Birds, squirrels and wet branches keep bridging the bare metal of the fuses that protect our pole transformers.
We need an enclosed, cylindrical porcelain fuse cutout for the high-voltage side, one pole per unit.

1. Volume is 20,000 a year. Works cost is to stay under 55 euros, without leads.
2. Rating is 12 kV, 50 Hz and 100 A continuous in air at 40 °C. It must withstand 75 kV impulse and 28 kV for one minute, and break 6.3 kA. IEC 60282-2 applies.
3. Outside, allow at least 120 mm of air between live metal and the earthed bracket, and 240 mm of creepage from either lead.
4. No bare live metal may be reachable, whether the fuse is sound or blown.
5. One line worker changes the fuse from below with an insulated stick, load off. The stick's hook needs an 18 mm hole in a tongue no thicker than 6 mm. It can push or pull 150 N. The fuse must not drop out by itself, and taking it out must isolate the transformer.
6. A blown fuse must show at least 25 mm of bright colour below the body. Hot gas must leave downward.
7. Fuse links have the usual 19 mm button head and a flexible tail. They may carry a steady pull of 44 N at most.
8. The unit hangs under a flat steel pad with two vertical M12 bolts, 36 mm apart in line with the reach. Leads are 35 mm² copper, 12 mm over the covering.
9. Without leads it may weigh 6 kg and stand 550 mm tall, sound or blown.
10. The maker is an electrical porcelain works. Its fired lengths stray by 3%, and assembly is by hand, without selecting parts to fit.

The designer's answer:

**What a fault and a stick demand**

The fuse has three duties. It carries 100 A for years, it opens a long gap within a moment of melting, and it comes out on a stick. The stick's 150 N acts up or down on both handle and housing. At 12 kV, the 240 mm of creepage is 20 mm per kilovolt.

An open insulator with a hinged fuse tube is the simplest cutout, but its contacts stay bare. I put everything live inside an upright porcelain tube. The top lead enters through the crown and the load lead through the side. That leaves the bottom free for the fuse carrier and the gas.

**A narrow bore above a wide barrel**

The tail clamp's bolt head reaches about 33 mm from the axis, so the carrier's throat is 70 mm wide and the barrel's cavity 82 mm. Keeping that cavity and its 105 mm outside all the way up would add 1,050 mm² of section over 257 mm. That is 0.65 kg, which brings 5.4 kg to 6.05 kg before the sheds grow. Above the barrel the bore therefore narrows to 44 mm and the core to 70 mm.

Four 105 mm sheds stand above the bracket and four below. From the top lead to the band, the surface path is about 223 mm on porcelain and 54 mm on the rubber cone.

**Porcelain that strays by 3%**

Over 387 mm, 3% is nearly 12 mm. Machining seats deep inside would cost too much, so only foot, top boss and top entry are ground. The body is extruded hollow, turned leather-hard, glazed, fired and cut to length. The side hole is diamond-drilled. All turned corners are rounded.

Both terminals, the skirt and the connection plate are set in resilient cement on one mandrel. The 76 mm throat has 3 mm of cement space all round. The necked brass terminals have 2.5 mm, which lets them expand without pressing hard on the porcelain.

**Doubling a 60 mm stroke**

A spring must pull the melted link apart. If it pulled the tail directly through 120 mm, indicator and spring pocket would grow by 60 mm and the blown nose would hang 88 mm out. The height would be about 619 mm, against 550 mm allowed.

Instead the tail runs round a shoe on the indicator and back up to a clamp. The indicator drops 60 mm and the link's end moves 120 mm. With the 20 mm between the crimps, the gap becomes 140 mm.

The spring is 1.8 mm stainless wire, 25 mm outside, with 13 active coils. At 0.57 N/mm it gives 66 N when compressed by 117 mm and 32 N after the stroke. The loop halves the pull, so the link carries 33 N. A 0.8 mm stainless strain wire can take all of it at 66 MPa, so it does no harm if the 1.6 mm copper element creeps. A tin bead opens the element on overload.

The arc burns inside a paper sheath and a 13 mm fibre liner, and both give off gas. The wound glass-epoxy tube round the liner takes the pressure. Gas leaves through the hollow indicator and a vent in the handle, after pushing out a rubber closure.

The spring gives up about 2.9 J. A urethane buffer under the indicator's collar stops it in some 4 mm, with an estimated peak of 1.3 kN.

**Contacts that let go at 150 N**

Each contact is a ring of eight beryllium-copper fingers, 8 by 1.5 mm, silvered and greased. Together they have 96 mm² of section. Each finger presses with about 35 N. Sixteen fingers resist withdrawal with 84 N at a friction of 0.15 and 112 N at 0.2. The lower ones lean into the pull, which adds up to 7 N.

That friction can't hold the carrier against the indicator's landing, so the handle has two bayonet lugs. They turn 45 degrees onto a deck in the skirt. Upward recoil meets the head of the upper terminal bolt. The cap's point finds a 45 degree funnel, which leads to a 32.6 mm guide.

A straight 12 mm taper on the cap would take 162 N to push home at a friction of 0.2, even without the carrier's weight. The taper is therefore rounded into the full diameter at a radius of 35 mm, so it flattens as the fingers press harder. At the peak the upper fingers press with about 228 N in all on a slope of 0.13, which takes 77 N. The lower ones add 56 N, which makes 133 N.

**Where the cost aim decides**

Rain skirt, throat, bayonet deck, funnel and guide could be separate pieces. I make them one compression moulding in arc-resistant polyester, which saves joints and hand work. One terminal serves both entries. Both halves of the waist band are the same stamping, so they share a die.

**A band that doesn't crush the waist**

The band is 24 mm wide and sits on a 68 mm waist. Its two M8 bolts are tightened to only 1 N m, or about 625 N each. Even at a friction of 0.1 it holds some 300 N, against 203 N of weight and stick. Thread locker secures the nuts at this low preload. A welded channel arm has two 14 mm wide slots, 36 mm apart.

**Processes at 20,000 a year**

- Band halves and arm are stamped from 3 mm steel, with bend radii of one thickness. Arm and saddle are welded, then galvanised.
- Contacts are blanked and formed with bends of two thicknesses. The copper connection plate is stamped, tapped and tinned. The stainless clamp plate is a flat blank.
- Terminals, ferrules, cap and end ring are turned brass, with chamfers and, where threaded outside, a relief. The ring's tail channel is then milled.
- Handle and indicator are injection moulded in flame-retardant glass-filled PBT. They need draft, and the handle's eye needs a side core.
- Cones and closure are moulded EPDM. The closure's bead is an undercut small enough to strip.
- Link head and crimp sleeve are cold headed copper, drilled for the wires.
- Tube, liner and sheath are wound and cut. The buffer is cut from tube, the wires from stock, and the spring is coiled.

Bolts, screws, nuts, washers, the tin preform, copper rope and cable are bought in standard sizes.

**Building it from the inside**

1. Crimp the leads into the terminals and cement these in the housing.
2. Bolt in the upper contact. Screw the lower contact to its plate and bolt the plate to the side terminal.
3. Cement the skirt into barrel and plate. Bond the cones over the entries and close the band on the waist.
4. Solder the end ring to the lower ferrule. Bond tube, liner and ferrules. Fit buffer, spring, indicator and handle.
5. Drop in the crimped link, screw on the cap, pull the tail tight, clamp and trim it, and press in the closure.
6. Push the carrier home and turn it.

**Check against the brief**

1. Cost: not costed. The combined skirt, shared terminal, shared band stamping and limited grinding serve it, but 55 euros isn't shown until all pieces and the hand assembly are priced.
2. Rating: to be tested to IEC 60282-2. Loss is estimated at 7 W; the temperatures this gives in air at 40 °C must still be worked out. The withstand test must prove the 12 mm of porcelain between carrier and band. Breaking 6.3 kA is the main doubt, since the finger contacts may come close to welding at the fault's peak. Their welding current must be calculated before release, and the fingers' number or force changed if it is too low.
3. Distances: met. Air is about 140 mm from the top cone's foot over the sheds to the bracket. The shortest creepage is about 277 mm.
4. Covered live parts: met with a sound fuse, missed with a blown one. The bare tail loop hangs out with the indicator and counts as live until the carrier is drawn. That is the price of the short stroke, but a touch can kill. Before release, the handle must therefore get an insulating sleeve that reaches down past the dropped loop, and the indicator a longer red nose with gas openings too narrow for a finger. With 25 mm of red below the sleeve the blown fuse would stand about 524 mm tall, and the breaking test must prove that the gas still gets out downward. Still to be worked out are how the tail is led round the shoe above such a nose, how the nose withstands the gas, where the closure then sits and how the stick's hook clears the sleeve beside the eye. The leads are covered but not insulated for full voltage, so they count as live too.
5. Stick work: the eye is met, at 18 mm in a 5 mm tongue. Withdrawal is within 150 N by calculation. Pushing home peaks where the cap's rounded taper opens the upper fingers, at about 107 N with a friction of 0.15 and 133 N at 0.2. The carrier's weight adds about 10 N, which makes 143 N. With friction and finger force only estimated, that is too close to 150 N to count as met. A friction above about 0.21 would exceed it, and dry silver can rub harder. The finger force must therefore be settled anew, against both stick and welding, and the carrier must still be tested with dry contacts. The bayonet prevents dropping out. Isolation is met, with about 230 mm between the contacts once the carrier is out.
6. Indication: met, with 28.5 mm of red below the skirt. Gas leaves downward.
7. Link: met, with a 19 mm button and 33 N of steady pull.
8. Mounting and leads: met. The slots suit M12 at 36 mm, and the crimp barrels suit 35 mm². The cones' 11.4 mm bores stretch over the 12 mm covering.
9. Size and mass: met, at 470 mm sound, 498.5 mm blown and 5.4 kg.
10. Maker's limits: met for lengths. Cut length, ground faces and cement space take up the scatter without selected parts. The waist stays as fired, though, and can stray by 2 mm across, so the band's fit on it, perhaps with a soft liner, is still to be worked out.

The model doesn't yet have the changes named in point 4: it still lacks the handle's insulating sleeve and the indicator's longer red nose with narrow gas openings.

design.py (build123d, millimetres) builds the pieces and their assembly, and ends with product, the parts list, where each made piece names the folder of its shop programs. Its other words: bodies: what moves as one, the first standing still; joins: how the copies of a body hold; joints: a tree, each at 0 in the pose drawn; after: joints that move first; holds_by: the pair that keeps a setting, or hand, or load; stops: copies that meet at the end of a range; couples: gears, screws, belts and cables; springs: their two ends; cables: drawn only; order: each copy with the way it comes from, and how far; show: about six seconds of the product at work; stands: false if it is held, hung or bolted down; mounted: what a wall, door or bench holds; comes_out: pulls right out; yearly: how many are made in a year; spec: the ratings, loads, sizes and flows of such a product; turn: leaves its place by turning; tools: tool points with their payload; harnesses: wires and cables with their ends, holds and runs, cut to length.

FILE: design.py
"""Enclosed cylindrical porcelain fuse cutout, 12 kV 100 A."""
from math import acos, atan2, cos, degrees, hypot, radians, sin, sqrt, tan

from build123d import *


UP = (Align.CENTER, Align.CENTER, Align.MIN)
DOWN = (Align.CENTER, Align.CENTER, Align.MAX)
EDGE = 0.5  # chamfer on turned edges
GLUE = 0.2  # epoxy line
DRAFT = 0.6  # of the mouldings
SLOPE = tan(radians(DRAFT))

# Housing; heights count from the skirt's rim. Its foot is cut to length, foot and boss are ground, and all that is fitted is placed from these
SHED_D, SHED_TIP_R, SHED_SLOPE, SHED_UNDER = 105, 3.8, 28, 6
SHEDS, SHED_PITCH, LOWER_SHED_Z, UPPER_SHED_Z = 4, 28, 164, 310
CORE_D, WAIST_D, WAIST_TOP = 70, 68, 297
BARREL_D, BARREL_TOP, NECK_Z = 105, 135, 153
CROWN_D, CROWN_FOOT_D, CROWN_Z = 54, 64, 419
BOSS_D, BOSS_Z = 34, 425  # under the top cone
CAVITY_D, CAVITY_TOP, BORE_D, BORE_FOOT, CEILING_Z, ENTRY_D = 82, 130, 44, 146, 410, 20
SIDE_Z = 84

# Skirt, with the throat that leads the carrier in and the bayonet that locks it
SKIRT_D, SKIRT_TOP_D, SKIRT_H, SKIRT_WALL = 120, 99, 38, 3.5
THROAT_D, THROAT_WALL, FUNNEL_Z, GUIDE_D, SPIGOT_D = 70, 3, 61, 32.6, 35.8
DECK_Z, DECK_T, TRACK_D = 28, 3, 92
LUG_D, LUG_T, LUG_ARC, LUG_PLAY, LOCK_TURN = 86, 4, 24, 1, 45
GATE_ARC, RAMP_H, RAMP_L = 30, 1.5, 4
LUG_Z, GATE_START = DECK_Z + DECK_T + LUG_PLAY, LOCK_TURN - GATE_ARC / 2

# Cones, terminals and leads
TOP_CONE_D, TOP_TIP_D, TOP_CONE_H = 51, 17, 51
SIDE_CONE_D, SIDE_TIP_D, SIDE_CONE_H, LEAD_D = 48, 14.5, 48, 12
CONE_BORE, CONE_POCKET_D = 11.4, 29  # the cone is stretched over the lead, and clears the hexagon
SHANK_D, SHANK_L, HEX_AF, HEX_L, TERMINAL_L = ENTRY_D - 2 * GLUE, 18, 24, 6, 43
NECK_D, PILOT_L = 15, 4  # the shank is necked to hold 2.5 of cement, behind a pilot that dams the hole
CRIMP_D, CRIMP_BORE, CRIMP_DEPTH = 12, 8.2, 16  # barrel for 35 mm2, before crimping
TAP_DRILL, TAP_DEPTH, DRILL_DEPTH = 6.8, 16, 19  # M8
TOP_FACE_Z = BOSS_Z - SHANK_L
SIDE_FACE = 37  # axis to the side terminal's face

# Band and arm
BAND_Z, BAND_W, BAND_T, BAND_BEND_R, BAND_FLAT = 278, 24, 3, 3, 3.5
EAR_GAP, EAR_END, EAR_R, BOLT_Y, M8_CLEAR = 10, 64, 6, 48, 9
ARM_END, ARM_W, ARM_T, ARM_BEND_R, ARM_CORNER = 145, 40, 3, 3, 5
SLOT_X, SLOT_PITCH, SLOT_L, SLOT_W = 107, 36, 20, 14  # for M12 crossarm bolts
SADDLE_R = WAIST_D / 2 + BAND_T
WEB_HALF = ARM_W / 2 - ARM_T - ARM_BEND_R
WEB_START = sqrt(SADDLE_R**2 - WEB_HALF**2)
FLANGE_START = sqrt(SADDLE_R**2 - (ARM_W / 2 - ARM_T) ** 2)

# Standard parts
M8, M8_PITCH, FLATS, HEAD_H, NUT_H, BAND_BOLT_L, TERMINAL_BOLT_L = 8, 1.25, 13, 5.3, 6.8, 40, 16
M5, M5_CLEAR, M5_FLATS, M5_HEAD_H, CLAMP_BOLT_L, M4, M4_CLEAR = 5, 5.5, 8, 3.5, 14, 4, 4.5
CONTACT_SCREW = dict(d=M4, length=6, head_d=8, head_h=3.1)
HANDLE_SCREW = dict(d=3.5, length=25, head_d=6.6, head_h=2.9)
WASHER, LOCK_M4 = (8.4, 16, 1.6), (4.1, 7.6, 0.9)  # bore, outside, thickness
CONICAL_M8, CONICAL_M5 = (8.4, 18, 2), (5.3, 11, 1.2)

# Connection plate and contacts; each finger presses with about 35 N
PLATE_Z, PLATE_T, PLATE_W, PLATE_CORNER, PLATE_BEND_R, LEG_W, LEG_ROOT_R = 104, 4, 54, 12, 4, 22, 2
PLATE_HOLE, SCREW_R = SPIGOT_D + GLUE, 22
SCREWS = [(SCREW_R * cos(radians(a)), SCREW_R * sin(radians(a))) for a in range(45, 360, 90)]
CONTACT_T, CONTACT_BEND_R, FINGERS, FINGER_W, FINGER_ROOT_R = 1.5, 3, 8, 8, 0.75
FINGER_REACH, FINGER_FLARE, FINGER_TIP = 30, 35, 5
FINGER_FREE = 3.5  # degrees that each finger is bent further in than it sits

# Fuse tube (100 A stock, 25.4 x 19 x 13), ferrules and cap
TUBE_D, LINER_D, LINER_BORE, SOCKET_L = 25.4, 19, 13, 20
PITCH, RELIEF_W, RELIEF_DEPTH, UNDERCUT, THREAD_CHAMFER = 1.5, 3, 1, 0.2, 1.2
CAP_D, CAP_L, CAP_ROOF, CAP_THREAD, CAP_KNURL_L = 27, 30, 12, 22, 5  # M22 x 1.5
CAP_NOSE_D, CAP_NOSE_L = 13, 5
CAP_TAPER_L, CAP_TAPER_R = 7, 35  # the cap's taper before rounding, and the radius that blends it into the full diameter
UPPER_D, UPPER_BODY_L, UPPER_NECK_L = 28, 24, 18
LOWER_D, POCKET_D, WEB_D, WEB_L = 32, 26.5, 22, 2
LEAD_IN, LEAD_IN_L = 2, 12  # the taper on the lower ferrule that opens the fingers; the cap's is as deep

# End ring and tail clamp
RING_Z, RING_D, RING_T, COLLET_D, COLLET_L, SOLDER = 48, 54, 15, 36, 9, 0.1
SEAT_X, SEAT_FROM, SEAT_TO, PINCH = 20.5, -5.5, 10, 3  # the tail's channel; PINCH is the tail as flattened
CLAMP_Y, CLAMP_L, CLAMP_W, CLAMP_T, CLAMP_PLAY, CLAMP_CORNER = 6.5, 19, 14.6, 3, 0.3, 2

# Handle and closure
HANDLE_Z, HANDLE_D, HANDLE_RIM_H, HANDLE_FLOOR, HANDLE_WALL = 27, 69, 16, 3.5, 2.5
EYE_X, EYE_D, EYE_BORE, EYE_T, EYE_DROP = -30, 28, 18, 5, 12.5  # for the hook of an operating stick
POST_R, POST_D, POST_ROOT_R, POST_PILOT, POST_CLEAR, POST_DEPTH = 22.5, 7.5, 2, 3, 3.8, 16
POSTS = [(0, POST_R), (-POST_R, 0), (0, -POST_R)]
VENT_D, VENT_SLOT_W, VENT_SLOT_END = 23.4, 10.5, 31
CLOSURE_T, CLOSURE_LAP, CLOSURE_H, CLOSURE_WALL, CLOSURE_BEAD, CLOSURE_GRIP = 3, 2, 4, 2, 1.5, 0.5
HANDLE_H = RING_Z - HANDLE_Z

# Indicator and spring
STROKE, NOSE_Z, INDICATOR_D, INDICATOR_BORE, COLLAR_D, COLLAR_L = 60, 31.5, 23, 19.2, 26.1, 3
SHOE_R, SHOE_W, SHOE_WALL, SHOE_Z, NOTCH_W = 8, 9.5, 3.5, 14.5, 7.5
SHOE_X = SEAT_X - SHOE_R
BUFFER_D, BUFFER_BORE, BUFFER_L = 25, 22.5, 18  # polyether urethane, 90 Shore A, before it is stretched on
SPRING_D, SPRING_WIRE, SPRING_COILS, SPRING_FREE, SPRING_L = 25, 1.8, 13, 155, 38

# Fuse link with the 19 mm button of ANSI C37.42
BUTTON_D, BUTTON_T, STEM_D, STEM_L = 19, 2, 9.5, 22
ELEMENT_D, ELEMENT_X, STRAIN_D, STRAIN_X, WIRE_L, WIRE_GRIP = 1.6, -0.8, 0.8, 1.6, 30, 5
BEAD_D, BEAD_L = 3, 4  # tin on the element's middle, which opens it at 232 C, from about 200 A
TAIL_D, TAIL_GRIP = 6.5, 12
TAIL_BORE, CRIMP_PLAY = 7, 0.1  # before crimping: the barrel for 25 mm2, and the play of each wire in its seat
LINK_SLEEVE_D, LINK_SLEEVE_L, SHEATH_D, SHEATH_L, SHEATH_LAP = 9, 23, 12, 90, 14

# Contacts: the diameter gripped, the fingers' inward lean, the hole in the base
UPPER_CONTACT = dict(grip=CAP_D, lean=6, hole=M8_CLEAR)
LOWER_CONTACT = dict(grip=LOWER_D, lean=34, hole=34, screws=SCREWS)

# Heights of the carrier, pushed home against the upper bolt
CAP_TOP = TOP_FACE_Z - CONTACT_T - CONICAL_M8[2] - HEAD_H
BUTTON_Z = CAP_TOP - CAP_ROOF - BUTTON_T
UPPER_Z = BUTTON_Z - UPPER_NECK_L - UPPER_BODY_L
LOWER_Z = RING_Z + RING_T
BUFFER_Z = RING_Z + STROKE
SPRING_Z = BUFFER_Z + BUFFER_L + COLLAR_L
INDICATOR_L = SPRING_Z - NOSE_Z
POCKET_L = SPRING_Z + SPRING_L - LOWER_Z
LOWER_L = POCKET_L + WEB_L + SOCKET_L
TUBE_Z, TUBE_TOP = LOWER_Z + POCKET_L + WEB_L, UPPER_Z + SOCKET_L
WIRE_Z = BUTTON_Z - STEM_L + WIRE_GRIP - WIRE_L
LINK_SLEEVE_Z = WIRE_Z + WIRE_GRIP - LINK_SLEEVE_L


def turned(*corners):
    """A solid about z from its (radius, height) corners; a third number rounds that corner."""
    with BuildPart() as body:
        with BuildSketch(Plane.XZ) as half:
            Polygon(*[corner[:2] for corner in corners], align=None)
            for r, z, radius in (corner for corner in corners if len(corner) == 3):
                fillet(half.vertices().sort_by_distance((r, z, 0))[0], radius)
        revolve(axis=Axis.Z)
    return body.part


def bent(start, heading, steps, thickness):
    """The section of a bent strip; its middle line runs through (straight, angle, inner radius) steps."""
    with BuildSketch() as strip:
        with BuildLine():
            at, way = Vector(start), Vector(heading)
            for straight, angle, radius in steps:
                if straight:
                    at = Line(at, at + way * straight) @ 1
                if angle:
                    arc = JernArc(at, way, radius + thickness / 2, angle)
                    at, way = arc @ 1, arc % 1
        trace(line_width=thickness)
    return strip.sketch


def tube(outside, bore, length):
    with BuildPart() as piece:
        Cylinder(outside / 2, length, align=UP)
        if bore:
            Hole(bore / 2)
    return piece.part


def drilled(d, depth):
    """A drilled hole from z = 0 upward, with its 118 degree point."""
    return turned((0, 0), (d / 2, 0), (d / 2, depth), (0, depth + d / 2 / tan(radians(59))))


def shed(z, root_d=CORE_D, root_r=8):
    """The corners of the shed whose rounded tip is at height z: under root, tip, upper root."""
    reach, lean = SHED_TIP_R / sin(radians(SHED_SLOPE + SHED_UNDER) / 2), radians(SHED_UNDER - SHED_SLOPE) / 2
    r, z = SHED_D / 2 - SHED_TIP_R + reach * cos(lean), z + reach * sin(lean)
    return [(CORE_D / 2, z - (r - CORE_D / 2) * tan(radians(SHED_UNDER)), 3.5), (r, z, SHED_TIP_R),
            (root_d / 2, z + (r - root_d / 2) * tan(radians(SHED_SLOPE)), root_r)]


def housing_body(stock=0):
    """Barrel, four sheds, waist, four sheds and crown; then down the inside. Foot, boss and top entry have the stock for grinding."""
    lower = [c for k in range(SHEDS - 1) for c in shed(LOWER_SHED_Z + k * SHED_PITCH)]
    upper = [c for k in range(SHEDS - 1) for c in shed(UPPER_SHED_Z + k * SHED_PITCH)]
    last, foot, top, entry = (SHEDS - 1) * SHED_PITCH, SKIRT_H - stock, BOSS_Z + stock, ENTRY_D / 2 - stock
    return turned(
        (CAVITY_D / 2, foot, 1), (BARREL_D / 2, foot, 3), (BARREL_D / 2, BARREL_TOP, 25), (CORE_D / 2, NECK_Z, 4),
        *lower, *shed(LOWER_SHED_Z + last, WAIST_D, 6),
        (WAIST_D / 2, WAIST_TOP, 1.5), (CORE_D / 2, WAIST_TOP + 1.5, 1.5),
        *upper, *shed(UPPER_SHED_Z + last, CROWN_FOOT_D, 12),
        (CROWN_D / 2, CROWN_Z, 1.5), (BOSS_D / 2, CROWN_Z, 1), (BOSS_D / 2 - 1, top, 1.5), (entry, top, 0.5),
        (entry, CEILING_Z, 1), (BORE_D / 2, CEILING_Z, 5), (BORE_D / 2, BORE_FOOT, 8), (CAVITY_D / 2, CAVITY_TOP, 8))


def make_housing():
    with BuildPart() as housing:
        add(housing_body())
        with BuildSketch(Plane.YZ), Locations((0, SIDE_Z)):
            Circle(ENTRY_D / 2)
        extrude(amount=-BARREL_D, mode=Mode.SUBTRACT)
    return housing.part


def sectors(inner_d, outer_d, low, high, start, arc):
    """Two opposite parts of a ring; they begin start degrees from the y axis and run clockwise, as the carrier unlocks."""
    with BuildPart() as pair:
        for side in (90, 270):
            with BuildSketch(Plane.XZ.rotated((0, 0, side - start - arc))), Locations((inner_d / 2, low)):
                Rectangle((outer_d - inner_d) / 2, high - low, align=Align.MIN)
            revolve(axis=Axis.Z, revolution_arc=arc)
    return pair.part


def bayonet_slots():
    """The windows in the throat along which the lugs turn, and the gates in the deck that let them out."""
    window = sectors(GUIDE_D, THROAT_D + 2 * THROAT_WALL + EDGE, DECK_Z, SKIRT_H - EDGE, -LUG_ARC / 2, LUG_ARC + LOCK_TURN)
    gate = sectors(GUIDE_D, LUG_D + 2 * LUG_PLAY, DECK_Z, DECK_Z + DECK_T, GATE_START, GATE_ARC)
    return window + gate


def make_skirt():
    """A flared rain skirt. Its throat is cemented in the barrel and narrows to the carrier's guide, whose spigot holds the plate."""
    deck, under = DECK_Z + DECK_T, PLATE_Z - PLATE_T
    inside = SKIRT_D / 2 - SKIRT_WALL - (SKIRT_D - SKIRT_TOP_D) / 2 * DECK_Z / SKIRT_H
    throat = THROAT_D / 2 - (FUNNEL_Z - DECK_Z) * SLOPE
    neck_z, rise = FUNNEL_Z + (THROAT_D - GUIDE_D) / 2, THROAT_WALL * tan(radians(22.5))
    neck = GUIDE_D / 2 + (PLATE_Z - neck_z) * SLOPE
    with BuildPart() as skirt:
        add(turned((SKIRT_D / 2 - SKIRT_WALL, 0, 1), (SKIRT_D / 2, 0, 1), (SKIRT_TOP_D / 2, SKIRT_H, 0.5),
                   (TRACK_D / 2 + 0.2, SKIRT_H), (TRACK_D / 2, deck, 1), (THROAT_D / 2 + THROAT_WALL, deck),
                   (throat + THROAT_WALL, FUNNEL_Z + rise, 5), (neck + THROAT_WALL, neck_z + rise, 3), (GUIDE_D / 2 + THROAT_WALL, under),
                   (SPIGOT_D / 2, under), (SPIGOT_D / 2, PLATE_Z - 1), (GUIDE_D / 2, PLATE_Z - 1),
                   (neck, neck_z, 6), (throat, FUNNEL_Z, 2), (THROAT_D / 2, DECK_Z, 1), (inside, DECK_Z, 2)))
        add(bayonet_slots(), mode=Mode.SUBTRACT)
        for side in (90, 270):  # the ramps that lead the lugs onto the deck
            with BuildSketch(Plane.YZ.rotated((0, 0, side - GATE_START)).offset(THROAT_D / 2)), Locations((0, deck)):
                Polygon((0, 0), (0, -RAMP_H), (RAMP_L, 0), align=None)
            extrude(amount=(LUG_D - THROAT_D) / 2 + LUG_PLAY, mode=Mode.SUBTRACT)
    return skirt.part


def shank():
    """From the contact face to the hexagon."""
    r, neck = SHANK_D / 2, NECK_D / 2
    return [(r - EDGE, 0), (r, EDGE), (r, PILOT_L), (neck, PILOT_L + r - neck), (neck, SHANK_L)]


def make_terminal():
    """Tapped M8 below and crimped on the lead above; a spanner holds the hexagon while the bolt is tightened."""
    shoulder = SHANK_L + HEX_L
    with BuildPart() as terminal:
        add(turned((0, 0), *shank(), (NECK_D / 2, shoulder), (CRIMP_D / 2, shoulder), (CRIMP_D / 2, TERMINAL_L), (0, TERMINAL_L)))
        with BuildSketch(Plane.XY.offset(SHANK_L)):
            RegularPolygon(HEX_AF / 2, 6, major_radius=False)
        extrude(amount=HEX_L)
        add(drilled(TAP_DRILL, DRILL_DEPTH), mode=Mode.SUBTRACT)
        Cylinder(M8 / 2, TAP_DEPTH, align=UP, mode=Mode.SUBTRACT)
        with Locations(Location((0, 0, TERMINAL_L), (180, 0, 0))):
            add(drilled(CRIMP_BORE, CRIMP_DEPTH), mode=Mode.SUBTRACT)
    return terminal.part


def cone(foot, seat, seat_d, tip, tip_d):
    """A rubber boot that slides down the lead over the crimped terminal; z = 0 is the terminal's face, and it is seat_d across at seat."""
    foot_r = seat_d / 2 + (seat_d - tip_d) / 2 * (seat - foot) / (tip - seat)
    pocket, barrel = SHANK_L + HEX_L + 1, CRIMP_D / 2 + GLUE
    return turned((CONE_POCKET_D / 2, foot), (foot_r, foot), (tip_d / 2, tip, 1), (CONE_BORE / 2, tip), (CONE_BORE / 2, TERMINAL_L + 2),
                  (barrel, TERMINAL_L), (barrel, pocket + 3, 2), (CONE_POCKET_D / 2, pocket, 1))


def make_top_cone():
    seat, r = CROWN_Z - TOP_FACE_Z, BOSS_D / 2
    with BuildPart() as top:
        add(cone(seat, seat, TOP_CONE_D, seat + TOP_CONE_H, TOP_TIP_D))
        add(turned((0, seat), (r + 1.5, seat), (r + 0.5, SHANK_L + 1, 2), (0, SHANK_L + 1)), mode=Mode.SUBTRACT)
    return top.part


def make_side_cone():
    """Its foot is a saddle that fits the barrel."""
    seat = BARREL_D / 2 - SIDE_FACE
    with BuildPart() as side:
        add(cone(seat - 9, seat, SIDE_CONE_D, seat + SIDE_CONE_H, SIDE_TIP_D))
        with Locations((0, 0, -SIDE_FACE)):
            Cylinder(BARREL_D / 2, 2 * SIDE_CONE_D, rotation=(0, 90, 0), mode=Mode.SUBTRACT)
    return side.part


def band_steps():
    """From the middle of a half band to the end of an ear."""
    radius = SADDLE_R + BAND_BEND_R
    turn = acos((EAR_GAP / 2 + BAND_BEND_R + BAND_T) / hypot(radius, BAND_FLAT)) - atan2(BAND_FLAT, radius)
    ear = EAR_END - radius * sin(turn) - BAND_FLAT * cos(turn)
    return [(0, degrees(turn), WAIST_D / 2), (BAND_FLAT, -degrees(turn), BAND_BEND_R), (ear, 0, 0)]


def make_half_band():
    """Saddle and strap are the same stamping."""
    with BuildPart() as band:
        with BuildSketch():
            add(bent((WAIST_D / 2 + BAND_T / 2, 0), (0, 1), band_steps(), BAND_T))
            mirror(about=Plane.XZ)
        extrude(amount=BAND_W / 2, both=True)
        with BuildSketch(Plane.YZ):
            RectangleRounded(2 * EAR_END, BAND_W, EAR_R)
            with GridLocations(2 * BOLT_Y, 0, 2, 1):
                Circle(M8_CLEAR / 2, mode=Mode.SUBTRACT)
        extrude(amount=WAIST_D, mode=Mode.INTERSECT)
    return band.part


def make_arm():
    """A channel, open below, whose inner end is coped to the saddle; z = 0 is its top."""
    bend_h = ARM_T + ARM_BEND_R
    with BuildPart() as arm:
        with BuildSketch(Plane.YZ.offset(FLANGE_START)):
            add(bent((0, -ARM_T / 2), (1, 0), [(WEB_HALF, -90, ARM_BEND_R), (BAND_W - bend_h, 0, 0)], ARM_T))
            mirror(about=Plane.YZ)
        extrude(amount=ARM_END - FLANGE_START)
        fillet(arm.edges().filter_by(Axis.Y).group_by(Axis.Z)[0].group_by(Axis.X)[-1], ARM_CORNER)
        with BuildSketch():
            Circle(SADDLE_R)
            Rectangle(2 * WEB_START, 2 * ARM_W)
            with Locations((SLOT_X, 0)), GridLocations(SLOT_PITCH, 0, 2, 1):
                SlotOverall(SLOT_L, SLOT_W)
        extrude(amount=-bend_h, mode=Mode.SUBTRACT)
    return arm.part


def make_plate():
    """Joins the lower contact to the side terminal; z = 0 is its top."""
    bend_h, drop = PLATE_T + PLATE_BEND_R, PLATE_Z - SIDE_Z
    with BuildPart() as plate:
        with BuildSketch(Plane.XZ):
            add(bent((0, -PLATE_T / 2), (-1, 0), [(SIDE_FACE - bend_h, 90, PLATE_BEND_R), (drop - bend_h, 0, 0)], PLATE_T))
        extrude(amount=LEG_W / 2, both=True)
        with BuildSketch():
            RectangleRounded(PLATE_W, PLATE_W, PLATE_CORNER)
        extrude(amount=-PLATE_T)
        fillet(plate.edges().filter_by(Axis.Z).sort_by_distance((-PLATE_W / 2, 0, 0))[:2], LEG_ROOT_R)
        Hole(PLATE_HOLE / 2)
        with Locations(*SCREWS):
            Hole(M4 / 2)
        for d, mode in ((LEG_W, Mode.ADD), (M8_CLEAR, Mode.SUBTRACT)):
            with BuildSketch(Plane.YZ.offset(-SIDE_FACE)), Locations((0, -drop)):
                Circle(d / 2)
            extrude(amount=PLATE_T, mode=mode)
    return plate.part


def finger_steps(grip, lean):
    """The radius at which a finger begins, and its way: down and inward, and out again from the knuckle as a lead-in."""
    mid_r, a = CONTACT_BEND_R + CONTACT_T / 2, radians(lean)
    slant = (FINGER_REACH - CONTACT_T / 2 - mid_r * (1 + 2 * sin(a))) / cos(a)
    root = (grip + CONTACT_T) / 2 + slant * sin(a) - mid_r * (2 * cos(a) - 1)
    return root, [(0, -90 - lean, CONTACT_BEND_R), (slant, lean + FINGER_FLARE, CONTACT_BEND_R), (FINGER_TIP, 0, 0)]


def star(root, tip):
    """A contact's outline in the flat, out to the radius tip, as (x, y, corner radius)."""
    base, w = root - 2 * FINGER_ROOT_R, FINGER_W / 2
    turns = [radians(360 * (k + 0.5) / FINGERS) for k in range(FINGERS)]
    return [(x * cos(a) - y * sin(a), x * sin(a) + y * cos(a), r)
            for a in turns for x, y, r in ((base, -w, FINGER_ROOT_R), (tip, -w, 0), (tip, w, 0), (base, w, FINGER_ROOT_R))]


def contact(grip, lean, hole, screws=()):
    """A tulip of spring fingers that hang from a flat base; z = 0 is the base's top."""
    root, steps = finger_steps(grip, lean)
    corners = star(root, root)
    with BuildPart() as tulip:
        with BuildSketch() as base:
            Polygon(*[(x, y) for x, y, _ in corners], align=None)
            fillet(base.vertices().sort_by_distance((0, 0, 0))[:2 * FINGERS], FINGER_ROOT_R)
            for at, d in [((0, 0), hole), *[(at, M4_CLEAR) for at in screws]]:
                with Locations(at):
                    Circle(d / 2, mode=Mode.SUBTRACT)
        extrude(amount=-CONTACT_T)
        with BuildSketch(Plane.XZ):
            add(bent((root, -CONTACT_T / 2), (1, 0), steps, CONTACT_T))
        finger = extrude(amount=FINGER_W / 2, both=True, mode=Mode.PRIVATE)
        with PolarLocations(0, FINGERS, start_angle=180 / FINGERS):
            add(finger)
    return tulip.part


def make_upper_contact():
    return contact(**UPPER_CONTACT)


def make_lower_contact():
    return contact(**LOWER_CONTACT)


def make_fuse_tube():
    return tube(TUBE_D, LINER_D, TUBE_TOP - TUBE_Z)


def make_liner():
    """It runs on below the fuse tube as the nozzle that shields the spring."""
    return tube(LINER_D - 2 * GLUE, LINER_BORE, TUBE_TOP - RING_Z)


def make_upper_ferrule():
    r, neck, socket, top = UPPER_D / 2, CAP_THREAD / 2, TUBE_D / 2 + GLUE, UPPER_BODY_L + UPPER_NECK_L
    return turned((socket, 0), (r - EDGE, 0), (r, EDGE), (r, UPPER_BODY_L - THREAD_CHAMFER), (r - THREAD_CHAMFER, UPPER_BODY_L),
                  (neck - RELIEF_DEPTH, UPPER_BODY_L), (neck - RELIEF_DEPTH, UPPER_BODY_L + RELIEF_W), (neck, UPPER_BODY_L + RELIEF_W),
                  (neck, top - THREAD_CHAMFER), (neck - THREAD_CHAMFER, top), (LINER_BORE / 2, top), (LINER_BORE / 2, SOCKET_L), (socket, SOCKET_L))


def cap_nose():
    """The taper that opens the fingers, which flattens as they press harder, and the point that finds the funnel."""
    point = CAP_L - CAP_NOSE_L
    return [(CAP_D / 2, point - CAP_TAPER_L, CAP_TAPER_R), (CAP_D / 2 - LEAD_IN, point), (CAP_NOSE_D / 2, CAP_L)]


def make_tube_cap():
    r, bore, roof = CAP_D / 2, CAP_THREAD / 2, CAP_L - CAP_ROOF
    return turned((bore, 0), (r - EDGE, 0), (r, EDGE), *cap_nose(), (0, CAP_L), (0, roof),
                  (bore + UNDERCUT, roof), (bore + UNDERCUT, roof - RELIEF_W), (bore, roof - RELIEF_W))


def make_lower_ferrule():
    """The fingers bear on its outside; its pocket holds spring and indicator."""
    r, socket, web_top = LOWER_D / 2, TUBE_D / 2 + GLUE, POCKET_L + WEB_L
    return turned((POCKET_D / 2, 0), (r - EDGE, 0), (r, EDGE), (r, LOWER_L - LEAD_IN_L), (r - LEAD_IN, LOWER_L),
                  (socket, LOWER_L), (socket, web_top), (WEB_D / 2, web_top), (WEB_D / 2, POCKET_L), (POCKET_D / 2, POCKET_L))


def make_end_ring():
    """The tail runs up through the channel in its side; the clamp plate rests on the ledge, and the channel's wall keeps it from turning."""
    r, socket, top = RING_D / 2, LOWER_D / 2 + SOLDER, RING_T + COLLET_L
    with BuildPart() as ring:
        add(turned((POCKET_D / 2, 0), (r - EDGE, 0), (r, EDGE), (r, RING_T - EDGE), (r - EDGE, RING_T), (COLLET_D / 2, RING_T),
                   (COLLET_D / 2, top), (socket, top), (socket, RING_T), (POCKET_D / 2, RING_T)))
        with BuildSketch():
            with Locations((SEAT_X, SEAT_FROM)):
                Rectangle(r, SEAT_TO - SEAT_FROM, align=Align.MIN)
            with Locations((SEAT_X + PINCH, SEAT_FROM)):
                Rectangle(r, r, align=Align.MIN)
            with Locations(*POSTS):
                Circle(POST_CLEAR / 2)
        extrude(amount=RING_T, mode=Mode.SUBTRACT)
        with BuildSketch(Plane.YZ), Locations((CLAMP_Y, RING_T / 2)):
            Circle(M5 / 2)
        extrude(amount=r, mode=Mode.SUBTRACT)
    return ring.part


def make_clamp_plate():
    """A lever over the tail, which tips down to a gap of 1.5 on thinner ones; the origin is under the bolt."""
    with BuildPart() as plate:
        with BuildSketch():
            with Locations((0, SEAT_FROM + CLAMP_PLAY + CLAMP_L / 2 - CLAMP_Y)):
                RectangleRounded(CLAMP_W, CLAMP_L, CLAMP_CORNER)
            Circle(M5_CLEAR / 2, mode=Mode.SUBTRACT)
        extrude(amount=CLAMP_T)
    return plate.part


def keyhole(grow, height):
    """The vent, grown all round and hanging from z = 0 with draft: round for the indicator, with a slot for its shoe and the tail."""
    with BuildPart() as vent:
        Cone(VENT_D / 2 + grow + height * SLOPE, VENT_D / 2 + grow, height, align=DOWN)
        with BuildSketch(), Locations(((VENT_SLOT_END + grow) / 2, 0)):
            RectangleRounded(VENT_SLOT_END + grow, VENT_SLOT_W + 2 * grow, 3 + grow)
        extrude(amount=-height, taper=-DRAFT)
    return vent.part


def make_eye():
    with BuildPart() as eye:
        with BuildSketch(), Locations((EYE_X, 0)):
            Rectangle(EYE_D, EYE_T)
        extrude(amount=-EYE_DROP - EYE_D / 2, taper=DRAFT)
        fillet(eye.edges().filter_by(Axis.Y).group_by(Axis.Z)[0], EYE_D / 2 - 1)
        with BuildSketch(Plane.XZ), Locations((EYE_X, -EYE_DROP)):
            Circle(EYE_BORE / 2)
        extrude(amount=EYE_T, both=True, mode=Mode.SUBTRACT)
    return eye.part


def make_handle():
    """The insulating plug that shuts the throat: bayonet lugs, the stick's eye, and the vent, whose top edge stops the indicator."""
    r, lug, lean = HANDLE_D / 2, LUG_Z - HANDLE_Z, HANDLE_RIM_H * SLOPE
    with BuildPart() as handle:
        add(turned((0, 0), (r, 0), (r, lug), (r - lean, HANDLE_RIM_H, 1), (r - HANDLE_WALL + lean, HANDLE_RIM_H),
                   (r - HANDLE_WALL, HANDLE_FLOOR, 1), (0, HANDLE_FLOOR)))
        add(sectors(HANDLE_D - HANDLE_WALL, LUG_D, lug, lug + LUG_T, -LUG_ARC / 2, LUG_ARC))
        add(make_eye())
        with Locations(*POSTS):
            Cone(POST_D / 2 + HANDLE_H * SLOPE, POST_D / 2, HANDLE_H, align=UP)
        fillet(handle.edges(Select.NEW).filter_by_position(Axis.Z, HANDLE_FLOOR - EDGE, HANDLE_FLOOR + EDGE), POST_ROOT_R)
        with Locations((0, 0, HANDLE_H)):
            add(keyhole(HANDLE_WALL, HANDLE_H))
            add(keyhole(0, HANDLE_H), mode=Mode.SUBTRACT)
            with Locations(*POSTS):
                Cone(POST_PILOT / 2 - POST_DEPTH * SLOPE, POST_PILOT / 2, POST_DEPTH, align=DOWN, mode=Mode.SUBTRACT)
    return handle.part


def make_closure():
    """A soft cap in the vent, renewed with the link: the indicator or the gas pushes it out, and its flange keeps fingers from pushing it in."""
    with BuildPart() as closure:
        add(keyhole(CLOSURE_LAP, CLOSURE_T))
        with Locations((0, 0, CLOSURE_H)):
            add(keyhole(0, CLOSURE_H))
            add(keyhole(CLOSURE_GRIP, CLOSURE_BEAD))
            add(keyhole(-CLOSURE_WALL, CLOSURE_H), mode=Mode.SUBTRACT)
    return closure.part


def make_indicator():
    """The tail runs round the shoe at its nose, between the cheeks of a notch; z = 0 is the nose."""
    r, bore, neck = INDICATOR_D / 2, INDICATOR_BORE / 2, INDICATOR_L - COLLAR_L
    with BuildPart() as indicator:
        add(turned((bore + SHOE_Z * SLOPE, 0), (r - EDGE, 0), (r, EDGE), (r, neck, 0.5), (COLLAR_D / 2, neck), (COLLAR_D / 2, INDICATOR_L),
                   (bore + (INDICATOR_L - SHOE_Z) * SLOPE, INDICATOR_L), (bore, SHOE_Z)))
        with Locations((r, 0, 0)):
            Box(r, NOTCH_W, SHOE_Z - SHOE_R + SHOE_WALL, align=UP, mode=Mode.SUBTRACT)
        with BuildSketch(Plane.XZ), Locations((SHOE_X, SHOE_Z)):
            Circle(SHOE_R)
            Rectangle(2 * SHOE_R, SHOE_R, align=(Align.CENTER, Align.MIN), mode=Mode.SUBTRACT)
            with Locations((1, 0)):
                SlotOverall(2 * (SHOE_R - SHOE_WALL), SHOE_WALL, rotation=90, mode=Mode.SUBTRACT)
        extrude(amount=SHOE_W / 2, both=True)
    return indicator.part


def make_buffer():
    """A sleeve under the indicator's collar, which lands on the handle and has room to bulge in the end ring."""
    return tube(BUFFER_D, BUFFER_BORE, BUFFER_L)


def make_spring():
    return tube(SPRING_D, SPRING_D - 2 * SPRING_WIRE, SPRING_L)


def wire_seats():
    """The seats of element and strain wire as crimped shut, from z = 0 upward."""
    with BuildPart() as seats:
        for x, d in ((ELEMENT_X, ELEMENT_D), (STRAIN_X, STRAIN_D)):
            with Locations((x, 0, 0)):
                add(drilled(d, WIRE_GRIP))
    return seats.part


def head_outline():
    return [(0, -STEM_L), (STEM_D / 2, -STEM_L, 0.5), (STEM_D / 2, 0, 0.6), (BUTTON_D / 2, 0, 0.5), (BUTTON_D / 2, BUTTON_T, 0.5), (0, BUTTON_T)]


def make_link_head():
    with BuildPart() as head:
        add(turned(*head_outline()))
        with Locations((0, 0, -STEM_L)):
            add(wire_seats(), mode=Mode.SUBTRACT)
    return head.part


def make_element():
    return tube(ELEMENT_D, 0, WIRE_L)


def make_strain_wire():
    return tube(STRAIN_D, 0, WIRE_L)


def make_crimp_sleeve():
    """Crimped on the tail below, and on element and strain wire above."""
    with BuildPart() as sleeve:
        Cylinder(LINK_SLEEVE_D / 2, LINK_SLEEVE_L, align=UP)
        add(drilled(TAIL_BORE, TAIL_GRIP), mode=Mode.SUBTRACT)
        with Locations(Location((0, 0, LINK_SLEEVE_L), (180, 0, 0))):
            add(wire_seats(), mode=Mode.SUBTRACT)
    return sleeve.part


def make_bead():
    return tube(BEAD_D, ELEMENT_D + CRIMP_PLAY, BEAD_L)


def make_sheath():
    return tube(SHEATH_D, STEM_D + 2 * GLUE, SHEATH_L)


def hexagon(flats, height):
    r, bevel = flats / 2, flats / 11
    with BuildPart() as head:
        with BuildSketch():
            RegularPolygon(r, 6, major_radius=False)
        extrude(amount=height)
        add(turned((0, 0), (r, 0), (r + bevel, 0.7 * bevel), (r + bevel, height - 0.7 * bevel), (r, height), (0, height)), mode=Mode.INTERSECT)
    return head.part


def make_bolt(length, d=M8, flats=FLATS, head_h=HEAD_H):
    with BuildPart() as bolt:
        Cylinder(d / 2, length, align=DOWN)
        chamfer(bolt.edges().sort_by(Axis.Z)[0], 0.6)
        add(hexagon(flats, head_h))
    return bolt.part


def make_nut():
    with BuildPart() as nut:
        add(hexagon(FLATS, NUT_H))
        Hole(M8 / 2)
    return nut.part


def make_washer(bore, outside, thickness):
    return tube(outside, bore, thickness)


def make_pan_screw(d, length, head_d, head_h):
    return turned((0, -length), (d / 2 - EDGE, -length), (d / 2, EDGE - length), (d / 2, 0), (head_d / 2, 0), (head_d / 2, head_h, 1.5), (0, head_h))

if __name__ == "__main__":
    top_entry = Location((0, 0, TOP_FACE_Z))
    side_entry = Location((-SIDE_FACE, 0, SIDE_Z), (0, -90, 0))
    bolted = [entry * Location((0, 0, -t), (180, 0, 0)) for entry, t in ((top_entry, CONTACT_T), (side_entry, PLATE_T))]
    ears = [Location((0, y, BAND_Z), (0, 90, 0)) for y in (-BOLT_Y, BOLT_Y)]
    screws = [Pos(x, y, PLATE_Z + CONTACT_T) for x, y in SCREWS]
    clamp = Location((SEAT_X + PINCH, CLAMP_Y, RING_Z + RING_T / 2), (0, 90, 0))
    terminal, terminal_bolt, conical_washer = make_terminal(), make_bolt(TERMINAL_BOLT_L), make_washer(*CONICAL_M8)
    assembly = Compound(children=[
        Location() * make_housing(),  # Housing-1
        Location() * make_skirt(),  # Skirt-1
        *[entry * terminal for entry in (top_entry, side_entry)],  # Terminal
        top_entry * make_top_cone(),  # Top cone-1
        side_entry * make_side_cone(),  # Side cone-1
        top_entry * make_upper_contact(),  # Upper contact-1
        *[place * conical_washer for place in bolted],  # Conical washer M8
        *[place * Pos(0, 0, CONICAL_M8[2]) * terminal_bolt for place in bolted],  # Terminal bolt
        Pos(0, 0, PLATE_Z) * make_plate(),  # Connection plate-1
        Location((0, 0, PLATE_Z), (180, 0, 0)) * make_lower_contact(),  # Lower contact-1
        *[place * make_washer(*LOCK_M4) for place in screws],  # Lock washer M4
        *[place * Pos(0, 0, LOCK_M4[2]) * make_pan_screw(**CONTACT_SCREW) for place in screws],  # Contact screw
        Pos(0, 0, BAND_Z) * make_half_band(),  # Saddle-1
        Pos(0, 0, BAND_Z + BAND_W / 2) * make_arm(),  # Arm-1
        Location((0, 0, BAND_Z), (0, 0, 180)) * make_half_band(),  # Strap-1
        *[ear * Pos(0, 0, EAR_GAP / 2 + BAND_T) * make_washer(*WASHER) for ear in ears],  # Washer
        *[ear * Pos(0, 0, EAR_GAP / 2 + BAND_T + WASHER[2]) * make_bolt(BAND_BOLT_L) for ear in ears],  # Band bolt
        *[ear * Pos(0, 0, -EAR_GAP / 2 - BAND_T - NUT_H) * make_nut() for ear in ears],  # Nut
        Pos(0, 0, TUBE_Z) * make_fuse_tube(),  # Fuse tube-1
        Pos(0, 0, RING_Z) * make_liner(),  # Liner-1
        Pos(0, 0, UPPER_Z) * make_upper_ferrule(),  # Upper ferrule-1
        Pos(0, 0, CAP_TOP - CAP_L) * make_tube_cap(),  # Tube cap-1
        Pos(0, 0, LOWER_Z) * make_lower_ferrule(),  # Lower ferrule-1
        Pos(0, 0, RING_Z) * make_end_ring(),  # End ring-1
        clamp * make_clamp_plate(),  # Clamp plate-1
        clamp * Pos(0, 0, CLAMP_T) * make_washer(*CONICAL_M5),  # Conical washer M5-1
        clamp * Pos(0, 0, CLAMP_T + CONICAL_M5[2]) * make_bolt(CLAMP_BOLT_L, M5, M5_FLATS, M5_HEAD_H),  # Clamp bolt-1
        Pos(0, 0, HANDLE_Z) * make_handle(),  # Handle-1
        *[Pos(x, y, LOWER_Z) * make_pan_screw(**HANDLE_SCREW) for x, y in POSTS],  # Handle screw
        Pos(0, 0, HANDLE_Z) * make_closure(),  # Closure-1
        Pos(0, 0, SPRING_Z) * make_spring(),  # Spring-1
        Pos(0, 0, NOSE_Z) * make_indicator(),  # Indicator-1
        Pos(0, 0, BUFFER_Z) * make_buffer(),  # Buffer-1
        Pos(0, 0, BUTTON_Z) * make_link_head(),  # Link head-1
        Pos(ELEMENT_X, 0, WIRE_Z) * make_element(),  # Element-1
        Pos(ELEMENT_X, 0, WIRE_Z + (WIRE_L - BEAD_L) / 2) * make_bead(),  # Tin bead-1
        Pos(STRAIN_X, 0, WIRE_Z) * make_strain_wire(),  # Strain wire-1
        Pos(0, 0, LINK_SLEEVE_Z) * make_crimp_sleeve(),  # Crimp sleeve-1
        Pos(0, 0, BUTTON_Z - STEM_L + SHEATH_LAP - SHEATH_L) * make_sheath(),  # Sheath-1
    ])


def made(folder, material, finish, **more):
    return {"folder": folder, "material": material, "finish": finish, **more}


def thread(male, d, pitch, start, end):
    return {"threads": [{"male": male, "d": d, "pitch": pitch, "from": [0, 0, start], "to": [0, 0, end]}]}


def put(copies, way, travel):
    return {"put": copies.split(", "), "from": way, "travel": travel}


def several(piece, count):
    return ", ".join(f"{piece}-{k + 1}" for k in range(count))


def lead(name, terminal, cone, barrel, tip, out, lengths, way):
    """A covered lead, which counts as live. It is crimped in its terminal before the cone slides down it; its far end goes on outside the product."""
    *points, end = [[x, 0, z] for x, z in way]
    return {"name": name, "after": terminal,
            "ends": {"terminal": {"on": terminal, "by": "ferrule", "at": barrel, "out": out},
                     "free": {"by": "open", "at": end, "out": [a - b for a, b in zip(points[-1], end)]}},
            "holds": {"cone": {"by": cone, "at": [t - 8 * o for t, o in zip(tip, out)], "along": out, "after": cone}},
            "runs": [["terminal", lengths[0], "cone", lengths[1], *points, "free"]],
            "cables": [{"kind": "1x35 black EPR-covered lead", "d": LEAD_D, "from": "terminal", "to": "free", "cores": [["HV", "1", "1", "black", 100]]}]}


# The ways of the leads, as (x, z)
TOP_LEAD = [(-3, 492), (-14, 512), (-44, 538), (-87, 550), (-130, 546), (-218, 525), (-263, 509), (-310, 488), (-400, 437)]
SIDE_LEAD = [(-126, 81), (-176, 77), (-206, 81), (-249, 114), (-278, 166), (-298, 216), (-308, 264), (-312, 311), (-317, 356)]
ABOVE, BELOW, RIGHT, LEFT = [0, 0, 1], [0, 0, -1], [1, 0, 0], [-1, 0, 0]
WITHDRAWN, LOOP_R, LOOP_Z = 410, SHOE_R + TAIL_D / 2, NOSE_Z + SHOE_Z
STICK_AT = [EYE_X, 0, HANDLE_Z - EYE_DROP - EYE_BORE / 2]
CARRIER = ["Fuse tube-1", "Liner-1", "Upper ferrule-1", "Tube cap-1", "Lower ferrule-1", "End ring-1", "Clamp plate-1", "Conical washer M5-1",
           "Clamp bolt-1", "Handle-1", *several("Handle screw", len(POSTS)).split(", "), "Spring-1",
           "Link head-1", "Element-1", "Tin bead-1", "Strain wire-1", "Sheath-1"]
STAINLESS = {"material": "stainless steel 304", "finish": "stainless steel"}

product = {
    "name": "Enclosed cylindrical porcelain fuse cutout, 12 kV 100 A",
    "yearly": 20000,
    "pieces": {
        "Housing": made("housing", "porcelain", "#eceeea plastic"),  # white glaze
        "Skirt": made("skirt", "BMC", "#15171f plastic"),
        "Terminal": made("terminal", "brass C260", "tin", **thread(False, M8, M8_PITCH, 0, TAP_DEPTH)),
        "Top cone": made("top_cone", "rubber EPDM", "#15171f plastic"),  # both cones are glossy rubber
        "Side cone": made("side_cone", "rubber EPDM", "#15171f plastic"),
        "Upper contact": made("upper_contact", "beryllium copper", "silver"),  # both: mill-hardened C17510, greased
        "Lower contact": made("lower_contact", "beryllium copper", "silver"),
        "Connection plate": made("connection_plate", "copper ETP", "tin"),
        "Saddle": made("saddle", "mild steel S235", "zinc steel"),
        "Arm": made("arm", "mild steel S235", "zinc steel"),
        "Strap": made("strap", "mild steel S235", "zinc steel"),
        "Fuse tube": made("fuse_tube", "filament-wound GRP", "light grey paint"),
        "Liner": made("liner", "insulation winding", "#8a4a32 plastic"),  # vulcanised fibre
        "Upper ferrule": made("upper_ferrule", "brass C360", "silver", **thread(True, CAP_THREAD, PITCH, UPPER_BODY_L + RELIEF_W, UPPER_BODY_L + UPPER_NECK_L)),
        "Tube cap": made("tube_cap", "brass C360", "silver", **thread(False, CAP_THREAD, PITCH, 0, CAP_L - CAP_ROOF - RELIEF_W)),
        "Lower ferrule": made("lower_ferrule", "brass C360", "silver"),
        "End ring": made("end_ring", "brass C360", "silver"),
        "Clamp plate": made("clamp_plate", "stainless steel 304", "stainless steel"),
        "Handle": made("handle", "PBT-GF30 V0", "#15171f plastic"),
        "Closure": made("closure", "rubber EPDM", "black rubber"),
        "Spring": made("spring", "stainless steel 304", "stainless steel"),
        "Indicator": made("indicator", "PBT-GF30 V0", "#c8201a plastic"),
        "Buffer": made("buffer", "rubber PU", "black rubber"),
        "Link head": made("link_head", "copper ETP", "tin"),
        "Element": made("element", "copper ETP", "copper"),
        "Strain wire": made("strain_wire", "stainless steel 304", "stainless steel"),
        "Crimp sleeve": made("crimp_sleeve", "copper ETP", "tin"),
        "Sheath": made("sheath", "insulation winding", "#d8c29a plastic"),  # treated kraft paper
        "Tin bead": {"bought": "solder preform, pure tin sleeve 3 x 1.7 x 4", "material": "solder", "finish": "tin", "grams": 0.14},
        "Band bolt": {"bought": "ISO4017 M8x40", "material": "zinc steel", "finish": "brass"},  # yellow-passivated zinc
        "Nut": {"bought": "ISO4032 M8", "finish": "zinc steel"},
        "Washer": {"bought": "ISO7089 M8", "finish": "zinc steel"},
        "Terminal bolt": {"bought": "ISO4017 M8x16", **STAINLESS},  # at 12 N m
        "Clamp bolt": {"bought": "ISO4017 M5x14", **STAINLESS},  # at 2 N m
        "Contact screw": {"bought": "ISO7045 M4x6", **STAINLESS},
        "Handle screw": {"bought": "TAPPING 3.5x25", **STAINLESS},
        # The spring washers are drawn flat, as tightened
        "Conical washer M8": {"bought": "conical spring washer M8, DIN 6796, 8.4 x 18 x 2", "grams": 3.1, **STAINLESS},
        "Conical washer M5": {"bought": "conical spring washer M5, DIN 6796, 5.3 x 11 x 1.2", "grams": 0.7, **STAINLESS},
        "Lock washer M4": {"bought": "spring lock washer M4, DIN 127 B, 4.1 x 7.6 x 0.9", "grams": 0.2, **STAINLESS},
    },
    "bodies": {"frame": ["Housing-1"], "carrier": CARRIER, "indicator": ["Indicator-1", "Buffer-1"], "link end": ["Crimp sleeve-1"], "closure": ["Closure-1"]},
    "joins": [
        # Resilient epoxy cement, set on one mandrel: round the necks it lets the brass expand, and round the throat it takes up the porcelain's scatter
        # It is of 80 Shore A, and metered to end 3 under the top terminal's hexagon, so that it has room to swell
        ["Terminal-1", "Housing-1", "glue"], ["Terminal-2", "Housing-1", "glue"], ["Skirt-1", "Housing-1", "glue"], ["Connection plate-1", "Skirt-1", "glue"],
        ["Top cone-1", "Housing-1", "glue"], ["Side cone-1", "Housing-1", "glue"],  # sealant, which also fills the cones and seals them on the leads
        ["Arm-1", "Saddle-1", "weld"],  # MAG fillets
        ["Saddle-1", "Housing-1", "clamp"], ["Strap-1", "Housing-1", "clamp"],  # both band bolts at 1 N m
        ["Nut-1", "Band bolt-1", "glue"], ["Nut-2", "Band bolt-2", "glue"],  # thread locker
        ["Liner-1", "Fuse tube-1", "glue"], ["Upper ferrule-1", "Fuse tube-1", "glue"], ["Lower ferrule-1", "Fuse tube-1", "glue"],  # epoxy
        ["End ring-1", "Lower ferrule-1", "solder"], ["Tin bead-1", "Element-1", "solder"],
        ["Element-1", "Link head-1", "crimp"], ["Strain wire-1", "Link head-1", "crimp"],  # both are crimped in the sleeve too
        ["Sheath-1", "Link head-1", "glue"], ["Buffer-1", "Indicator-1", "press"],
    ],
    "joints": [
        {"name": "withdraw", "type": "turn-slide", "on": "frame", "moves": "carrier", "at": [0, 0, PLATE_Z], "axis": BELOW,
         "range": {"slide": [0, WITHDRAWN], "turn": [0, LOCK_TURN]}, "after": {"withdraw.turn": LOCK_TURN},
         "comes_out": True, "holds_by": ["Lower contact-1", "Lower ferrule-1"]},  # the fingers' friction keeps the bayonet locked; out of them, the stick carries it
        {"name": "trip", "type": "slide", "on": "carrier", "moves": "indicator", "at": [0, 0, RING_Z], "axis": BELOW, "range": [0, STROKE],
         "after": {"vent": STROKE}, "holds_by": "load"},  # the tail holds it until the link melts; it then drives the closure out ahead of it
        {"name": "gap", "type": "slide", "on": "carrier", "moves": "link end", "at": [0, 0, LINK_SLEEVE_Z], "axis": BELOW, "range": [0, 2 * STROKE],
         "holds_by": ["Strain wire-1", "Crimp sleeve-1"]},  # the wires melt in the middle; they never slide out of their crimp
        {"name": "vent", "type": "slide", "on": "carrier", "moves": "closure", "at": [0, 0, HANDLE_Z], "axis": BELOW, "range": [0, STROKE],
         "comes_out": True, "holds_by": ["Closure-1", "Handle-1"]},  # once out of the vent, it falls away
    ],
    "couples": [{"follows": "gap", "drive": "trip", "ratio": 2, "cable": True}],
    "stops": [{"joint": "withdraw.slide", "at": 0, "between": ["Tube cap-1", "Terminal bolt-1"]},
              {"joint": "withdraw.turn", "at": 0, "between": ["Handle-1", "Skirt-1"]},
              {"joint": "withdraw.turn", "at": LOCK_TURN, "between": ["Handle-1", "Skirt-1"]},
              {"joint": "trip", "at": STROKE, "between": ["Buffer-1", "Handle-1"]},
              {"joint": "vent", "at": 0, "between": ["Closure-1", "Handle-1"]}],
    "springs": [{"copy": "Spring-1", "from": ["indicator", [0, 0, SPRING_Z]], "to": ["carrier", [0, 0, SPRING_Z + SPRING_L]]}],
    "order": [
        {"put": ["Housing-1"]},
        put("Terminal-1", ABOVE, 30), put("Upper contact-1", BELOW, 400), put("Conical washer M8-1", BELOW, 400), put("Terminal bolt-1", BELOW, 410),
        put("Terminal-2", LEFT, 30),
        {"group": "lower contact", "steps": [
            {"put": ["Connection plate-1"]}, put("Lower contact-1", ABOVE, 20),
            put(several("Lock washer M4", len(SCREWS)), ABOVE, 50), put(several("Contact screw", len(SCREWS)), ABOVE, 50)]},
        put("@lower contact", BELOW, 110),
        {"put": ["Conical washer M8-2"], "path": [[15, 0, 0], [0, 0, -80]]},
        {"put": ["Terminal bolt-2"], "path": [[25, 0, 0], [0, 0, -80]]},
        put("Skirt-1", BELOW, 80), put("Top cone-1", ABOVE, 40), put("Side cone-1", LEFT, 40),
        {"group": "bracket", "steps": [{"put": ["Saddle-1"]}, put("Arm-1", RIGHT, 20)]},
        put("@bracket", RIGHT, 60), put("Strap-1", LEFT, 60),
        put("Washer-1, Washer-2", RIGHT, 20), put("Band bolt-1, Band bolt-2", RIGHT, 50), put("Nut-1, Nut-2", LEFT, 30),
        {"group": "carrier", "steps": [
            {"put": ["Lower ferrule-1"]}, put("End ring-1", BELOW, 20),
            put("Fuse tube-1", ABOVE, 30), put("Liner-1", ABOVE, 340), put("Upper ferrule-1", ABOVE, 30),
            {"group": "indicator", "steps": [{"put": ["Indicator-1"]}, put("Buffer-1", ABOVE, 30)]},
            put("Spring-1", BELOW, 130), put("@indicator", BELOW, 100), put("Handle-1", BELOW, 30), put(several("Handle screw", len(POSTS)), ABOVE, 40),
            {"group": "link", "steps": [
                {"put": ["Link head-1"]}, put("Element-1, Strain wire-1", BELOW, 10), put("Tin bead-1", BELOW, 20),
                put("Crimp sleeve-1", BELOW, 10), put("Sheath-1", BELOW, 60)]},
            put("@link", ABOVE, 110), put("Tube cap-1", ABOVE, 30),
            put("Clamp plate-1", RIGHT, 20), put("Conical washer M5-1", RIGHT, 20), put("Clamp bolt-1", RIGHT, 30), put("Closure-1", BELOW, 40)]},
        {**put("@carrier", BELOW, WITHDRAWN), "turn": {"at": [0, 0, 0], "axis": BELOW, "angle": LOCK_TURN}},
    ],
    "show": [{"move": {"trip": STROKE, "vent": STROKE}, "seconds": 0.6}, {"move": {"withdraw.turn": LOCK_TURN}, "seconds": 0.5},
             {"move": {"withdraw.slide": WITHDRAWN}, "seconds": 2}, {"move": {"trip": 0, "vent": 0}, "seconds": 0.8},
             {"move": {"withdraw.slide": 0}, "seconds": 2}, {"move": {"withdraw.turn": 0}, "seconds": 0.5}],
    # Each lead is crimped straight into its terminal's barrel, with no ferrule
    "harnesses": [
        lead("Line lead", "Terminal-1", "Top cone-1", [0, 0, TOP_FACE_Z + TERMINAL_L - CRIMP_DEPTH], [0, 0, CROWN_Z + TOP_CONE_H], ABOVE, (23, 474), TOP_LEAD),
        lead("Load lead", "Terminal-2", "Side cone-1", [-SIDE_FACE - TERMINAL_L + CRIMP_DEPTH, 0, SIDE_Z], [-BARREL_D / 2 - SIDE_CONE_H, 0, SIDE_Z], LEFT, (24, 426), SIDE_LEAD),
    ],
    # The link's tail runs down the bore, round the shoe and up through the clamp, by which end it is pulled taut and then trimmed
    # It is fine-stranded copper rope of 25 mm2, crimped in the sleeve and drawn round where the clamp flattens it
    "cables": [{"d": TAIL_D, "finish": "copper", "through": [
        ["link end", [0, 0, LINK_SLEEVE_Z + TAIL_GRIP], BELOW], ["indicator", [SHOE_X - LOOP_R, 0, LOOP_Z], BELOW],
        ["indicator", [SHOE_X, 0, LOOP_Z - LOOP_R], RIGHT], ["indicator", [SHOE_X + LOOP_R, 0, LOOP_Z], ABOVE],
        *[["carrier", [SEAT_X + PINCH / 2, 0, z], ABOVE] for z in (RING_Z + RING_T / 2, LOWER_Z + 2)]]}],
    "stands": False,
    "mounted": ["Arm-1"],
    "spec": {"volts": 12000, "amps": 100, "hz": 50, "ka": 6.3, "bil_kv": 75, "watts_lost": 7, "cooling": "air", "grams": 5400,
             "size": [None, None, CROWN_Z + TOP_CONE_H],
             "mates": [["Arm-1", f"holes {SLOT_PITCH}"]],  # M12 crossarm bolts, which also earth the bracket
             "swap": {"pull": BELOW, "grip": "Handle-1", "release": "bayonet", "live": False, "tools": True},
             "loads": [{"on": "Housing-1", "newtons": 150, "way": BELOW},  # the stick's pull and push
                       *[{"on": "Handle-1", "newtons": 150, "way": way, "at": STICK_AT} for way in (ABOVE, BELOW)]]},
}
